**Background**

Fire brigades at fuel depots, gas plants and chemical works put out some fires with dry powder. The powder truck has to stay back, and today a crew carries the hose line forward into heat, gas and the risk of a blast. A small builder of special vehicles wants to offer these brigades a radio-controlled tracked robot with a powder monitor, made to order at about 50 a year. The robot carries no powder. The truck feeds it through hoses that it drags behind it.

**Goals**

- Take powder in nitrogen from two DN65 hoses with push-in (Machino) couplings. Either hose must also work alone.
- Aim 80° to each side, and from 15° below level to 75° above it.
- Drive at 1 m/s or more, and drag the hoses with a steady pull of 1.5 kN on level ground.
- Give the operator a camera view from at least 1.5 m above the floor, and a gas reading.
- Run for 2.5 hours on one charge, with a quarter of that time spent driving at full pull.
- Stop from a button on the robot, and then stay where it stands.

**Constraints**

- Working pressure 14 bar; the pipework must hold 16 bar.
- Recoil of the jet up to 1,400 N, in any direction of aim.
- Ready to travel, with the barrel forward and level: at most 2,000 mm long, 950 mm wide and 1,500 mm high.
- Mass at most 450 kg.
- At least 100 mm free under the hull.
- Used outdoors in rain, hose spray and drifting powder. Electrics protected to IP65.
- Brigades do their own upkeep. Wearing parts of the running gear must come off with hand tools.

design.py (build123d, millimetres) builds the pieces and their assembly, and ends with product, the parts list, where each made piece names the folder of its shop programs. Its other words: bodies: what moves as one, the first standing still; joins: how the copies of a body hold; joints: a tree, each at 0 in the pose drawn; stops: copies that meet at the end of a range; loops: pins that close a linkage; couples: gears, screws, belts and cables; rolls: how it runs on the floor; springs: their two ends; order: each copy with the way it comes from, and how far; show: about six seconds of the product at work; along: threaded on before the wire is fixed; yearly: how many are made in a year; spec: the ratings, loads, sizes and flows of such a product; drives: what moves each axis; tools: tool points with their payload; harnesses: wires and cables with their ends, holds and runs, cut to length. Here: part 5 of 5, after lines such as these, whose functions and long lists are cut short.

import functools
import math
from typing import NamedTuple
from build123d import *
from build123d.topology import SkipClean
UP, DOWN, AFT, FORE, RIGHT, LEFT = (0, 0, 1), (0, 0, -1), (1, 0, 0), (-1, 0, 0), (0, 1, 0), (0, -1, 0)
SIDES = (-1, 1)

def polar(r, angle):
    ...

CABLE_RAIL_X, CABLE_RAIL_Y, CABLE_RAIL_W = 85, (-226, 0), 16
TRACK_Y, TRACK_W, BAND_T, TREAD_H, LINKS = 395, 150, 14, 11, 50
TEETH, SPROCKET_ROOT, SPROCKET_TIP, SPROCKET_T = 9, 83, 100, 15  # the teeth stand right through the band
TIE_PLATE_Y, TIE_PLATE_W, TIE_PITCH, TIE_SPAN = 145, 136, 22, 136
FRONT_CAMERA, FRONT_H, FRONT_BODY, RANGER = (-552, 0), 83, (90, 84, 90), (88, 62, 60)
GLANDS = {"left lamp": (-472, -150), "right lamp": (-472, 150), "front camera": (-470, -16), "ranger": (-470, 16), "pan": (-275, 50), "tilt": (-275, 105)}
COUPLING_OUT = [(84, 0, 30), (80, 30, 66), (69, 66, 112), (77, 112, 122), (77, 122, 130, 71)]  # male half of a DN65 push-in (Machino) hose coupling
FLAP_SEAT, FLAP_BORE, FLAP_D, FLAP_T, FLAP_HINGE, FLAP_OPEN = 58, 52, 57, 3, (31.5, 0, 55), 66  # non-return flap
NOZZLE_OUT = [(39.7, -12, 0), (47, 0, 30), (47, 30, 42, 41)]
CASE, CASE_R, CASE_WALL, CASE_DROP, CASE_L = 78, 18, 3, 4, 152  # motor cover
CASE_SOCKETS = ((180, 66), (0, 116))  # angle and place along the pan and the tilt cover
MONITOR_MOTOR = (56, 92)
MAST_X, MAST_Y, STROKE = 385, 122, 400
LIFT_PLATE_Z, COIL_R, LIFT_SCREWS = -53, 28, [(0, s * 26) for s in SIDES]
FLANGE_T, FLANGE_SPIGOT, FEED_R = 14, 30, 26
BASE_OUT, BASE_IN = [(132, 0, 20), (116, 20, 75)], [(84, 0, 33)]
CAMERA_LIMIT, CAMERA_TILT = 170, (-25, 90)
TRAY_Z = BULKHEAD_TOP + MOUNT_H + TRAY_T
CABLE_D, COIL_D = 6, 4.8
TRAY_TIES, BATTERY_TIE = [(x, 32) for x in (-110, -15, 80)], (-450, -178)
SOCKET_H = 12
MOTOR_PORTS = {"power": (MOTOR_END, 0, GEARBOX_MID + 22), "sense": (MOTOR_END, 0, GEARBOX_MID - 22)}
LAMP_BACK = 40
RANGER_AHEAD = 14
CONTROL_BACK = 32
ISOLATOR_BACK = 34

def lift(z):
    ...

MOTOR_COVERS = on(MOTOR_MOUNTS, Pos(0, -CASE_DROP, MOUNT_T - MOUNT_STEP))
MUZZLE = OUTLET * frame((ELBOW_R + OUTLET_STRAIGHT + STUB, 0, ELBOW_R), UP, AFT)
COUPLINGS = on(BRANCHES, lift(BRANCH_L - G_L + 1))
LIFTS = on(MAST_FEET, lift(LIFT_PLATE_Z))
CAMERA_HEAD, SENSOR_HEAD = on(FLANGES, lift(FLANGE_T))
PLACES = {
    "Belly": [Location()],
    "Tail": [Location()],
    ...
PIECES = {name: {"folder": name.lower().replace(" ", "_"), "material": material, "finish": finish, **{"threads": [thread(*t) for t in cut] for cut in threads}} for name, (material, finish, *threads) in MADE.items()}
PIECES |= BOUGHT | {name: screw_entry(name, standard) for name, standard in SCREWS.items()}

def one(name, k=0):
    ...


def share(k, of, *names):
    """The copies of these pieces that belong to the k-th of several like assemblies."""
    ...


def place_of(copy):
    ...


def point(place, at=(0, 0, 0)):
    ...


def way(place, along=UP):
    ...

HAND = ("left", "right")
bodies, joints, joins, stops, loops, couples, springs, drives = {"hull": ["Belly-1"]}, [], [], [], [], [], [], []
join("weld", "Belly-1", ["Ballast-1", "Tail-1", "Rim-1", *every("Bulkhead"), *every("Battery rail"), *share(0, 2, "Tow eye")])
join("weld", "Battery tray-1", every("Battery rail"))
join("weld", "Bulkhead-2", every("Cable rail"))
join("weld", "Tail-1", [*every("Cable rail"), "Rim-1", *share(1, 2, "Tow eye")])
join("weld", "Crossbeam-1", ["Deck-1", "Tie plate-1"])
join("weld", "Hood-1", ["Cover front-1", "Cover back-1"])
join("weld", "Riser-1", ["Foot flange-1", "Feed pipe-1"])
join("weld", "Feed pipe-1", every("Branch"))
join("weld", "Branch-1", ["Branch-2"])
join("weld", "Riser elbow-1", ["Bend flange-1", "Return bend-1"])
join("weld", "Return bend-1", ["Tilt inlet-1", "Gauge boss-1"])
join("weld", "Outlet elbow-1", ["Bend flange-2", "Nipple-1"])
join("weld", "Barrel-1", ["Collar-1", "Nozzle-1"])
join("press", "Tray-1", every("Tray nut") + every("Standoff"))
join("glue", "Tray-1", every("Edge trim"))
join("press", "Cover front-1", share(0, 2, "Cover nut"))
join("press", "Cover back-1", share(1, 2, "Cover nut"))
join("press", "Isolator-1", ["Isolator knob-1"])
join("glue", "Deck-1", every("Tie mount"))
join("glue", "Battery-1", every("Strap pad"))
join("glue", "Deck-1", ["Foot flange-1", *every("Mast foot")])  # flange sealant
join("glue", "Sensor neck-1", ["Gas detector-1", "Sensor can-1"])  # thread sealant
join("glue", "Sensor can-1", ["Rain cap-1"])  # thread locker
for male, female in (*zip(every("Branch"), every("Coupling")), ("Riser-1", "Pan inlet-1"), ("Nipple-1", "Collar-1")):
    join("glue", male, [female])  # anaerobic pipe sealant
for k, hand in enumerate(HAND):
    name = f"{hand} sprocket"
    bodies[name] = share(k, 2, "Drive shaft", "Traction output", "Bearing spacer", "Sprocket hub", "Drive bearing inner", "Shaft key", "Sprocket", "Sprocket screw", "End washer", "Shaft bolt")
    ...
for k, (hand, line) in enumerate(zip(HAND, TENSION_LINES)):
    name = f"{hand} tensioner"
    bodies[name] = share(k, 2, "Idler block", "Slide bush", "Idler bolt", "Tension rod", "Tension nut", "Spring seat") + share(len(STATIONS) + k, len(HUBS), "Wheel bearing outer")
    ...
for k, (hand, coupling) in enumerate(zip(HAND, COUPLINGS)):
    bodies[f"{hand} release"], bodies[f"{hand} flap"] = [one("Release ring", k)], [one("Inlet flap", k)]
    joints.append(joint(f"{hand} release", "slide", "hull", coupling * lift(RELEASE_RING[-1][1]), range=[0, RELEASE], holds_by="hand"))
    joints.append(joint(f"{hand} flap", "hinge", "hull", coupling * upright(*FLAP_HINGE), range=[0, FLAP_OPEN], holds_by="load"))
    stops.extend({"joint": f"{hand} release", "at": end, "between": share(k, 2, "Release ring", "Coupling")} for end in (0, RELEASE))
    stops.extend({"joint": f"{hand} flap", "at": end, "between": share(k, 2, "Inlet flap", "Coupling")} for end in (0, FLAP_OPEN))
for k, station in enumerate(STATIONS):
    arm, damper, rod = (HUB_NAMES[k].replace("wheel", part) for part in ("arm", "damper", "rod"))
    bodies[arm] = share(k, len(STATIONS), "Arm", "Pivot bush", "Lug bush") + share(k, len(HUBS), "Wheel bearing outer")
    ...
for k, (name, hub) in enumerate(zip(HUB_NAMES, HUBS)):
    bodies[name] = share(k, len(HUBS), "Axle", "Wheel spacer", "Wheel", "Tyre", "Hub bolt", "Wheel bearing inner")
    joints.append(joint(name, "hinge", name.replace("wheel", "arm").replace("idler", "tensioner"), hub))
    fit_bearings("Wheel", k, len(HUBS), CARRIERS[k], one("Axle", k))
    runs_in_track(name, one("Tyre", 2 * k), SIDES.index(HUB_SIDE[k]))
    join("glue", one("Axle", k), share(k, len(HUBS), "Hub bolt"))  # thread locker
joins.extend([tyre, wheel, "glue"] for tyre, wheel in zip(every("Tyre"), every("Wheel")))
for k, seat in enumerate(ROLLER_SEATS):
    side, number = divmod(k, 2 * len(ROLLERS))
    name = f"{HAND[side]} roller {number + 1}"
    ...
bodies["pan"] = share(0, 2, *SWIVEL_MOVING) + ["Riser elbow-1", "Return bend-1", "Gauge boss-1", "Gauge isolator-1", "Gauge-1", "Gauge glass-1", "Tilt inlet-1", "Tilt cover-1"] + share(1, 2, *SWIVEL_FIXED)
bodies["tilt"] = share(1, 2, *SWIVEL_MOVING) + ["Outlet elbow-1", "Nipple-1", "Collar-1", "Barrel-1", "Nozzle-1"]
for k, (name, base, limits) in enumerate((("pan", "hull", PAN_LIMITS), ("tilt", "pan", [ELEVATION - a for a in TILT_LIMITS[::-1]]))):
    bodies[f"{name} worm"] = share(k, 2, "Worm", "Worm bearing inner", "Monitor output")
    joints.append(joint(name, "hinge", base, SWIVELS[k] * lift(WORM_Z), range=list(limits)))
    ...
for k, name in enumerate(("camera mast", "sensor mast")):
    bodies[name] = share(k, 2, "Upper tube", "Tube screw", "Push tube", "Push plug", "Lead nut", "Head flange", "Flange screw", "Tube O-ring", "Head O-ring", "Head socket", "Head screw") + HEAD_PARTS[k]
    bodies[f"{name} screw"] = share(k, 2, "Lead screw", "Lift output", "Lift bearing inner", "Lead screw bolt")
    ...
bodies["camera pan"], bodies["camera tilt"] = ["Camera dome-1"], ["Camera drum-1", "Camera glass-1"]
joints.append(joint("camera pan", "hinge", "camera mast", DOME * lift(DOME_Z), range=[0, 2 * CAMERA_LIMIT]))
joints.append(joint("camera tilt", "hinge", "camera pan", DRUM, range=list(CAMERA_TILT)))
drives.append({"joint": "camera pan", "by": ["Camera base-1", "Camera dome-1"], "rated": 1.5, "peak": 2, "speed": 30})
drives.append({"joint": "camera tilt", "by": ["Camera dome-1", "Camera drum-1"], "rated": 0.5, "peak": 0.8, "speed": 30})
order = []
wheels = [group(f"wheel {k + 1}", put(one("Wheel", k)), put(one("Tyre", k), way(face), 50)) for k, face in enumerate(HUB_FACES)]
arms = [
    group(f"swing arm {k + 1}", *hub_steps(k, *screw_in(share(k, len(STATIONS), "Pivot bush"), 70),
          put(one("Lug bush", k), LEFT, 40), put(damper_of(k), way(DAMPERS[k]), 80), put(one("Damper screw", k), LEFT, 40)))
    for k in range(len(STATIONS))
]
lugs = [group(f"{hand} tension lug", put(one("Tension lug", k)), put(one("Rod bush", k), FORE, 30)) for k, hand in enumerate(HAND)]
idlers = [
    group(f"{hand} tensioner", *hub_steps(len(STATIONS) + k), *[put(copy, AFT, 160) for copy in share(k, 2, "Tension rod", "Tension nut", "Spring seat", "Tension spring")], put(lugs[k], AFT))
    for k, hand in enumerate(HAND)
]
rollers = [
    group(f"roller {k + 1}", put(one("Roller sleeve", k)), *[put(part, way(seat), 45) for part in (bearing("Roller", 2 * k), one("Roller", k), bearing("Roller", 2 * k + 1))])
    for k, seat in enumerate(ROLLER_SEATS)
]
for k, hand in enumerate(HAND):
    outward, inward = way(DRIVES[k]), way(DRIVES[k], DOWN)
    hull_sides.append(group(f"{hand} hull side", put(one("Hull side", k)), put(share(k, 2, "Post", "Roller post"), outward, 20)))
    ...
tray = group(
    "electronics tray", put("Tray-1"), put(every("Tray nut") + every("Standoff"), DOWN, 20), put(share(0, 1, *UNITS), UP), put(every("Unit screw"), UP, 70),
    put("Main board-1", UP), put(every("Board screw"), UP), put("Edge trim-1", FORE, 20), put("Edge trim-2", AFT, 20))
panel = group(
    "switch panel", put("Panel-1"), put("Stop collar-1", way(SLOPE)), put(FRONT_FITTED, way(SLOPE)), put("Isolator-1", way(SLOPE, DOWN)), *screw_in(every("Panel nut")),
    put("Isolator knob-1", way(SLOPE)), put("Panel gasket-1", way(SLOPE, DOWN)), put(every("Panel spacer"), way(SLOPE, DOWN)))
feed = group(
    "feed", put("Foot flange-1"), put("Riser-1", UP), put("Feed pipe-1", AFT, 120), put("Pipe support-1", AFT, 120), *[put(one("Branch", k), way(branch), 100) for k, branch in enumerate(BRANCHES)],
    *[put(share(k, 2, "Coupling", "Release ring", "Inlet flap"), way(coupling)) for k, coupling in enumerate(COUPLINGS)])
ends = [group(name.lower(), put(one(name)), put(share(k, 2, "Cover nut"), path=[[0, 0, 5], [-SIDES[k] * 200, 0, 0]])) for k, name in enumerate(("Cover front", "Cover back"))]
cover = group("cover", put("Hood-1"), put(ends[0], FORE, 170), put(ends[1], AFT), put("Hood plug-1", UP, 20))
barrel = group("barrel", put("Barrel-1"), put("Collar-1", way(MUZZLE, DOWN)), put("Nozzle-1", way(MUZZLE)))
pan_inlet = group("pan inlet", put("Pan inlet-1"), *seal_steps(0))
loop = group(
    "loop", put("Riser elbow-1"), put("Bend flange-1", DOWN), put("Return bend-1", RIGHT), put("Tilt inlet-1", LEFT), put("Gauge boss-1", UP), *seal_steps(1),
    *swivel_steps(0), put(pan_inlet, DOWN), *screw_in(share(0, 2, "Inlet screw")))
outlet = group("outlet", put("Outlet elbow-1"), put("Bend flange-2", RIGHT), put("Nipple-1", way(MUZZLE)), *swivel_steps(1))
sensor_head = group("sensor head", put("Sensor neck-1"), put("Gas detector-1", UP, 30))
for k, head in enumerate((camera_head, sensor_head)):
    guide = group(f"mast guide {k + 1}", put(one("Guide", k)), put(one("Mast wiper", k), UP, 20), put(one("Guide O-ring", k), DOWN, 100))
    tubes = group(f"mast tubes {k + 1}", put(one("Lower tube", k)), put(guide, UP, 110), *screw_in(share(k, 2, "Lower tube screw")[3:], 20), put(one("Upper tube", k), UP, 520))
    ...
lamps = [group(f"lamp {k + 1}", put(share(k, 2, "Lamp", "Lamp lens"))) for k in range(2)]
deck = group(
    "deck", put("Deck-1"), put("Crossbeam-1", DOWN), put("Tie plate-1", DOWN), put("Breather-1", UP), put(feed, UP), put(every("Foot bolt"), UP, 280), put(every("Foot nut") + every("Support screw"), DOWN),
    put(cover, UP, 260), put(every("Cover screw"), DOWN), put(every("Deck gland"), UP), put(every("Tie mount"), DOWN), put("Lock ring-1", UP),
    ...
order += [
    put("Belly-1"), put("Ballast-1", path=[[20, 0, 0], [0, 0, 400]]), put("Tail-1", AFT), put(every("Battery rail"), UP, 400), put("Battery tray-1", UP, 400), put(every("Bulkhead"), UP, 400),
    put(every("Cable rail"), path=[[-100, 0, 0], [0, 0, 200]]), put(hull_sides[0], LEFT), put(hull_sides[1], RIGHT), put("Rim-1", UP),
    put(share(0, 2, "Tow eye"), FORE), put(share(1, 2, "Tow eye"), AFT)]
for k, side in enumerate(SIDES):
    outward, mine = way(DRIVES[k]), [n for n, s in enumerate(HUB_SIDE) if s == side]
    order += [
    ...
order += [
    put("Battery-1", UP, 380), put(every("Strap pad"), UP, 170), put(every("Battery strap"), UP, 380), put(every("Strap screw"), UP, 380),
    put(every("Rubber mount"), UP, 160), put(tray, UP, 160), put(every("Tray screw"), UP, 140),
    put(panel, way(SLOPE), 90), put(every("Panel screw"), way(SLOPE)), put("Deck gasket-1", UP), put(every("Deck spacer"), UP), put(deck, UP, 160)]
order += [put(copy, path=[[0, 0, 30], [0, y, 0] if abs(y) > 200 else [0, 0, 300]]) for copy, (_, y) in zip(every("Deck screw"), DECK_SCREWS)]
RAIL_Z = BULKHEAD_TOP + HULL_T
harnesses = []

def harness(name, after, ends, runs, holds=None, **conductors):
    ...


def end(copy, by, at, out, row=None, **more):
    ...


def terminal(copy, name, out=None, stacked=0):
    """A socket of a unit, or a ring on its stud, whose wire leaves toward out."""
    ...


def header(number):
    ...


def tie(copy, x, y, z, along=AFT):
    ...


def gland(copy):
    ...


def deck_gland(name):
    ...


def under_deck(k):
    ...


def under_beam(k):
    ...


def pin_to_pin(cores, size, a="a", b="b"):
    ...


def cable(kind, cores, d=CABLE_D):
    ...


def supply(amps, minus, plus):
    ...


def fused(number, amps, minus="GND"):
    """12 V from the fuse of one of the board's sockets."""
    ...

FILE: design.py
def monitor_cores(axis):
    """Two cores share each of the motor's leads."""
    uses = (("M1", "brown", 1.9), ("CLK", "green", 0.01), ("DATA", "yellow", 0.01), ("M2", "blue", 1.9), ("M1", "white", 1.9), ("5V", "red", 0.04), ("", "grey", 0.04), ("M2", "violet", 1.9))
    return [(f"{axis}_{use}" if use else "GND", colour, amps) for use, colour, amps in uses]


def lift_cores(axis):
    return [(f"{axis}_M1", "brown", 1.7), (f"{axis}_A", "green", 0.01), (f"{axis}_M2", "blue", 1.7), ("+5V", "red", 0.02), (f"{axis}_B", "yellow", 0.01), ("GND", "black", 0.02)]


RS485 = [("RS485_A", "white", 0.01), ("RS485_B", "blue", 0.01)]
VIDEO = [[(f"VIDEO{n}_P", "yellow", 0.01), (f"VIDEO{n}_N", "green", 0.01)] for n in (1, 2)]  # balanced, on a twisted pair of its own
SCREEN = ("GND", "grey", 0.01)  # a screen's drain wire
BUS = [("CAN_H", "yellow", 0.01), ("CAN_L", "green", 0.01), ("GND", "black", 0.01), ("SAFE", "orange", 0.01)]
IN_HULL, ON_DECK = "Panel screw-1", "Deck nut-1"

# ---- Power, along the left rail
# The battery's touch-proof plug goes in last and comes out first, by hand, in the open bay behind the nose
harness(
    "Battery", IN_HULL, {"pack": terminal("Battery-1", "power"), "fuse": terminal("Main fuse-1", "in", FORE), "bus": terminal("Distribution block-1", "N1", LEFT)},
    [["pack", 265, [-510, -140, 270], [-520, -168, 355], "tie"], ["tie", 130, "fuse"], ["tie", 210, [-385, -168, 390], [-315, -132, 399], "bus"]],
    {"tie": tie("Tray-1", *BATTERY_TIE, TRAY_Z + 8)}, wires=[["BAT", "pack.1", "fuse.1", "16 mm2 red silicone", 79], ["0V", "pack.2", "bus.1", "16 mm2 black silicone", 79]])
for name, net, a, b, lead, size, amps in (
    ("Left plus", "48V_DRIVE", ("Contactor-1", "A2", AFT), ("Traction driver-1", "B+", FORE), (78,), "16 mm2 red", 36),
    ("Right plus", "48V_DRIVE", ("Contactor-1", "A2", RIGHT, 2), ("Traction driver-2", "B+", FORE), (120, [-150, -80, 420]), "16 mm2 red", 36),
    ("Left minus", "0V", ("Distribution block-1", "N2", AFT), ("Traction driver-1", "B-", FORE), (175, [-160, -76, 392], [-125, -100, 400]), "16 mm2 black", 36),
    ("Right minus", "0V", ("Distribution block-1", "N3", AFT), ("Traction driver-2", "B-", FORE), (145,), "16 mm2 black", 36),
    ("Branch feed", "48V", ("Contactor-1", "A1", FORE, 2), ("Distribution block-1", "P", LEFT), (115, [-250, -135, 410]), "16 mm2 red", 7),
):
    harness(name, IN_HULL, {"a": terminal(*a), "b": terminal(*b)}, [["a", *lead, "b"]], wires=[[net, "a.1", "b.1", f"{size} silicone", amps]])

harness(
    "Isolator and charging", IN_HULL,
    {"fuse": terminal("Main fuse-1", "out", LEFT), "contactor": terminal("Contactor-1", "A1", LEFT), "pack": terminal("Battery-1", "charge"),
     "in": end("Isolator-1", "ring M6", (0, 11, -ISOLATOR_BACK), FORE, DOWN), "out": end("Isolator-1", "ring M6", (0, -11, -ISOLATOR_BACK), FORE, DOWN),
     "socket": end("Charge socket-1", "solder", (0, 0, -CONTROL_BACK), DOWN, pitch=9)},
    [["fuse", 180, [-240, -222, 395], "y"], ["contactor", 120, [-185, -205, 410], "y"], ["pack", 210, [5, -222, 320], [30, -230, 362], "t1"],
     {"via": ["y", 255, "t1", 127, "t2", 127, "t3", 127, "t4", 127, "t5"], "cover": "braid"}, ["t5", 185, [668, -185, 398], "in"], ["t5", 195, [688, -190, 378], "out"],
     {"via": ["t4", 300, [552, -170, 372], [552, -50, 366], "cross", 150, [650, 45, 368], "socket"], "cover": "sleeve"}],
    {"y": {"at": [-120, CABLE_RAIL_Y[0], 390], "along": list(AFT)}, "cross": tie("Cable rail-2", 610, CABLE_RAIL_Y[1], RAIL_Z + 5)}
    | {f"t{n}": tie("Cable rail-1", x, CABLE_RAIL_Y[0], RAIL_Z + 8.5) for n, x in enumerate(range(130, 631, 125), 1)},
    wires=[["FUSED", "fuse.1", "in.1", "16 mm2 red silicone", 79], ["48V", "out.1", "contactor.1", "16 mm2 red silicone", 79], *pin_to_pin(supply(15, "CHARGE-", "CHARGE+"), "2.5 mm2 silicone", "pack", "socket")])

PHASES = [("U", "yellow", 35), ("V", "green", 35), ("W", "blue", 35)]
SENSE = [("5V", "red", 0.05), ("0V", "black", 0.05), ("ENC_A", "yellow", 0.01), ("ENC_B", "green", 0.01), ("ENC_Z", "blue", 0.01), ("TEMP", "white", 0.01), ("BRAKE+", "brown", 0.6), ("BRAKE-", "grey", 0.6)]
for k, (phases, sense) in enumerate((((325, [135, -175, 375], [170, -225, 270]), (330, [135, -130, 375], [170, -185, 270])), ((566, [150, -62, 370], [165, 20, 270], [160, 210, 225]), (447, [130, -28, 375], [150, 20, 320], [170, 170, 262])))):
    driver, motor = share(k, 2, "Traction driver", "Traction motor")
    harness(f"Phases {HAND[k]}", IN_HULL, {"a": terminal(driver, "motor"), "b": end(motor, "lead", MOTOR_PORTS["power"], FORE, pitch=5.5)}, [["a", *phases, "b"]], wires=pin_to_pin(PHASES, "AWG10 silicone"))
    harness(f"Sense {HAND[k]}", IN_HULL, {"a": terminal(driver, "sense"), "b": end(motor, "lead", MOTOR_PORTS["sense"], FORE)}, [["a", *sense, "b"]], cables=cable("0.14 screened cable", SENSE))

# ---- On the tray
for name, a, b, lead, cores, size in (
    ("Converter feed", terminal("Distribution block-1", "aux"), terminal("Converter-1", "in"), (130, [-360, -66, 432]), supply(7, "0V", "48V_AUX"), "AWG16"),
    ("Board feed", header(1), terminal("Converter-1", "out"), (225, [-375, 35, 420], [-420, -40, 405], [-436, -72, 432]), supply(14, "GND", "+24V_IN"), "AWG14"),
    ("Contactor coil", header(14), terminal("Contactor-1", "coil"), (260, [-295, 25, 408], [-225, -15, 420], [-205, -90, 440]), supply(0.35, "RUN", "SAFE"), "AWG22"),
    ("Bus", header(15), terminal("Traction driver-2", "bus in"), (255, [-170, 72, 412], [-110, 15, 418], [-40, -20, 436]), BUS, "AWG24"),
    ("Bus link", terminal("Traction driver-2", "bus out"), terminal("Traction driver-1", "bus in"), (90, [-10, -102, 442]), BUS, "AWG24"),
    ("Radio", header(16), terminal("Control radio-1", "data"), (145, [-150, 152, 412]), fused(16, 0.25) + [("RADIO_TX", "green", 0.01), ("RADIO_RX", "white", 0.01)], "AWG24"),
    ("Video", header(17), terminal("Video transmitter-1", "data"), (150, [-150, 118, 412]), fused(17, 0.7) + VIDEO[0] + VIDEO[1], "AWG24"),
):
    harness(name, IN_HULL, {"a": a, "b": b}, [{"via": ["a", *lead, "b"], "cover": "twisted"}], wires=pin_to_pin(cores, size))

# ---- Switch panel, along the middle rail
PANEL_WIRES = [("+12V_J13", "key.1", "red"), ("KEY", "key.2", "violet"), ("KEY", "stop.1", "violet"), ("SAFE", "stop.2", "orange"), ("RESET", "reset.1", "green"), ("GND", "reset.2", "black")]
PANEL_WIRES += [(net, f"gauge.{n}", colour) for n, (net, colour, _) in enumerate(fused(13, 0) + RS485, 1)]
harness(
    "Panel", IN_HULL,
    {"a": header(13)} | {short: end(one(name), "solder", (0, 0, -CONTROL_BACK), DOWN, pitch=4) for short, name in (("key", "Key switch"), ("stop", "Stop button"), ("reset", "Reset button"), ("gauge", "Battery gauge"))},
    [{"via": ["a", 125, [-165, 85, 404], [-145, 45, 382], "t1", 97, "t2", 97, "t3", 124, "t4", 122, "t5", 122, "t6", 122, "t7"], "cover": "braid"},
     ["t7", 145, "key"], ["t7", 152, [620, 0, 384], "stop"], ["t7", 160, "reset"], ["t7", 150, "gauge"]],
    {f"t{n}": tie("Tray-1", *spot, TRAY_Z + 3.5) for n, spot in enumerate(TRAY_TIES, 1)} | {f"t{n}": tie("Cable rail-2", x, CABLE_RAIL_Y[1], RAIL_Z + 3.5) for n, x in enumerate(range(200, 561, 120), 4)},
    wires=[[net, f"a.{n}", to, f"AWG24 {colour}", 0.4 if n <= 4 else 0.02] for n, (net, to, colour) in enumerate(PANEL_WIRES, 1)])

# ---- Deck: each cable ends in a plug, with the slack to lift the deck and reach it
THREADED = {"fitted_in_place": True}
for name, number, unit, lead, cores in (
    ("left lamp", 10, end("Lamp-1", "lead", (LAMP_BACK, 0, 0), AFT), (445, [-400, 85, 425], [-500, 60, 415], [-520, -80, 430], "gland", 60), fused(10, 0.75, "LAMP1")),
    ("right lamp", 11, end("Lamp-2", "lead", (LAMP_BACK, 0, 0), AFT), (285, [-385, 195, 428], [-470, 208, 425], "gland", 60), fused(11, 0.75, "LAMP2")),
    ("front camera", 8, end("Front camera-1", "lead", (FRONT_BODY[0] / 2 + 4, GLANDS["front camera"][1], -20), AFT), (315, [-385, 85, 445], [-395, -30, 450], "gland", 79), fused(8, 0.35) + VIDEO[1] + [SCREEN]),
    ("ranger", 9, end("Obstacle sensor-1", "lead", (RANGER[0] / 2 - RANGER_AHEAD, GLANDS["ranger"][1], 14), AFT), (310, [-400, 135, 430], [-500, 110, 440], "gland", 165), fused(9, 0.1) + RS485 + [SCREEN]),
):
    harness(name.capitalize(), ON_DECK, {"a": header(number) | THREADED, "b": unit}, [["a", *lead, "b"]], {"gland": deck_gland(name)}, cables=cable("0.34 PUR cable" if "lamp" in name else "0.34 screened twisted-pair PUR cable", cores))

for k, (axis, lead) in enumerate((
    ("pan", (370, [-315, 55, 436], [-355, 5, 445], [-335, -50, 450], [-280, -30, 446], "gland", 375, [-258, 62, 600], [-225, -30, 690], [-208, -112, 735])),
    ("tilt", (350, [-248, 95, 432], [-240, 165, 440], [-285, 200, 452], [-310, 150, 446], "gland", 620, [-255, 135, 580], [-228, 200, 555], [-255, 238, 520], [-310, 195, 525], [-350, 140, 620])),
)):
    socket, cores = one("Motor socket", k), monitor_cores(axis.upper())
    harness(axis.capitalize(), ON_DECK, {"a": header(2 + k) | THREADED, "b": end(socket, "M12 8", (0, 0, SOCKET_H), UP)}, [["a", *lead, "b"]], {"gland": deck_gland(axis)}, cables=cable("0.25 silicone robot cable", cores))
    bend = point(MOTOR_COVERS[k], (*polar(20, CASE_SOCKETS[k][0]), 126))
    harness(f"{axis.capitalize()} motor leads", socket, {"a": end(socket, "lead", (0, 0, -8), DOWN, pitch=1.4), "b": end(one("Monitor motor", k), "JST XH 8", (0, -CASE_DROP, MONITOR_MOTOR[1]), UP, RIGHT)}, [["a", (110, 50)[k], bend, "b"]], wires=pin_to_pin(cores, "AWG24"))

COIL_TURNS, COIL_L = 5, 1200
HEAD_CORES = (fused(6, 0.7) + RS485 + VIDEO[0] + [SCREEN], fused(7, 0.2) + RS485 + [SCREEN])
ACROSS = ("fore", TIE_SPAN + 2, "aft")
for k, (name, to_motor, to_gland) in enumerate((
    ("Camera", (265, [-140, 70, 435], [-200, 5, 432], *ACROSS, 350, [130, 50, 425], [190, -95, 410]), (265, [-245, 120, 445], [-190, 105, 455], *ACROSS, 270, [150, 100, 468], "deck", 290, [340, 5, 445], [400, -65, 385])),
    ("Sensor", (250, [-225, 80, 445], [-195, 120, 432], *ACROSS, 235), (330, [-250, 165, 450], [-265, 195, 420], [-215, 215, 410], [-165, 190, 436], *ACROSS, 168, "deck", 320, [320, 190, 440], [395, 180, 385])),
)):
    socket = one("Head socket", k)
    harness(f"{name} lift", ON_DECK, {"a": header(4 + k), "b": end(one("Lift motor", k), "lead", (-120, 0, -24), FORE)}, [["a", *to_motor, "b"]], under_beam(k), cables=cable("0.34 PUR cable", lift_cores(f"LIFT{k + 1}")))
    coil = [point(LIFTS[k], (*polar(COIL_R, 45 * n), 40 + 60 * n / COIL_TURNS)) for n in range(1, 8 * COIL_TURNS)]
    harness(
        f"{name} mast", ON_DECK, {"a": header(6 + k) | THREADED, "b": end(socket, "M12 8", (0, 0, SOCKET_H), UP, after=socket)},
        [["a", *to_gland, "gland", COIL_L, *coil, "b"]],
        under_beam(2 + k) | {"deck": under_deck(k), "gland": gland(one("Lift gland", k))}, cables=cable("0.14 screened twisted-pair coiled robot cable", HEAD_CORES[k], COIL_D))

for name, after, a, b, lead, cores in (
    ("Camera head", "Head socket-1", end("Head socket-1", "lead", (0, 0, -8), DOWN, pitch=1.2), end("Camera base-1", "JST PH 7", (-29, 0, BASE_IN[0][2]), DOWN, RIGHT), (150, point(CAMERA_HEAD, (FEED_R, 0, 5)), point(CAMERA_HEAD, (0, 25, 12))), HEAD_CORES[0]),
    ("Sensor head", "Head socket-2", end("Head socket-2", "lead", (0, 0, -8), DOWN, pitch=1.2), end("Gas detector-1", "JST PH 5", (0, 0, -12), DOWN), (175, point(SENSOR_HEAD, (FEED_R - 3, 0, 0)), point(SENSOR_HEAD, (-15, 5, 25))), HEAD_CORES[1]),
):
    harness(name, after, {"a": a, "b": b | THREADED}, [["a", *lead, "b"]], wires=pin_to_pin(cores, "AWG26"))

harness("Beacon", ON_DECK, {"a": header(12), "b": end("Beacon-1", "lead", (0, 0, -CONTROL_BACK), DOWN)}, [["a", 280, [-265, 215, 440], [-190, 228, 430], *ACROSS, 168, "m1", 142, "m2", 142, "m3", 140, [545, 190, 430], "b"]],
        under_beam(4) | {"m1": under_deck(2), "m2": under_deck(5), "m3": under_deck(3)}, cables=cable("0.34 PUR cable", fused(12, 0.35, "BEACON")))
harness(
    "Aerials", ON_DECK,
    {"radio": terminal("Control radio-1", "aerial"), "video": terminal("Video transmitter-1", "aerial")} | {name: end("Antenna-1", "SMA", (s * 5.5, 0, -CONTROL_BACK), DOWN, keyed="labelled") for name, s in zip(("433", "350"), SIDES)},
    [["433", 175, [490, -90, 420], "deck"], ["350", 185, [505, -90, 420], "deck"], ["deck", 420, [330, 50, 400], [220, 80, 378], "y"], ["y", 100, "radio"], ["y", 95, "video"]],
    {"deck": under_deck(4), "y": {"at": [140, 140, 382], "along": list(AFT)}},
    cables=[{"kind": "coax RG316", "d": 2.5, "from": a, "to": b, "amps": 0.1} for a, b in (("radio", "433"), ("video", "350"))])

product = {
    "name": "Tracked firefighting powder robot",
    "yearly": 50,
    "pieces": PIECES,
    "bodies": bodies,
    "joins": joins,
    "joints": joints,
    "stops": stops,
    "loops": loops,
    "couples": couples,
    "springs": springs,
    "drives": drives,
    "rolls": {"along": list(FORE), "wheels": []},
    "tools": [{"on": "Nozzle-1", "at": point(PLACES["Nozzle"][0] * lift(NOZZLE_OUT[-1][2])), "payload_kg": 0}],
    "harnesses": harnesses,
    "order": order,
    "show": [
        {"move": {"roll": round(math.tau * (SPROCKET_ROOT + BAND_T / 2)), "left sprocket": 360, "right sprocket": 360}, "seconds": 1.5},
        {"move": {"camera mast": STROKE, "sensor mast": STROKE, "camera pan": CAMERA_LIMIT}, "seconds": 1.5},
        {"move": {"pan": 45, "tilt": -25, "camera pan": CAMERA_LIMIT + 45, "camera tilt": 50, "left flap": FLAP_OPEN, "right flap": FLAP_OPEN}, "seconds": 1.2},
        {"move": {"pan": -45, "tilt": 35, "camera pan": CAMERA_LIMIT - 45, "camera tilt": -10}, "seconds": 1.8},
    ],
    "spec": {
        "grams": 435000,
        "volts": 48,
        "ip": 65,
        "run_hours": 2.5,
        "flows": [
            {"of": "nitrogen with dry powder", "bar": 14, "in": point(place, (0, 0, COUPLING_OUT[-1][1])), "out": point(place_of("Nozzle-1"), (0, 0, NOZZLE_OUT[-1][1])),
             "open": {f"{hand} flap": FLAP_OPEN}, "shut": {f"{hand} flap": 0}, "bore": 30}
            for hand, place in zip(HAND, COUPLINGS)
        ],
        "loads": [{"in": "Riser-1", "bar": 16}, {"on": "Nozzle-1", "newtons": 1400, "way": way(MUZZLE, DOWN)}],
    },
}
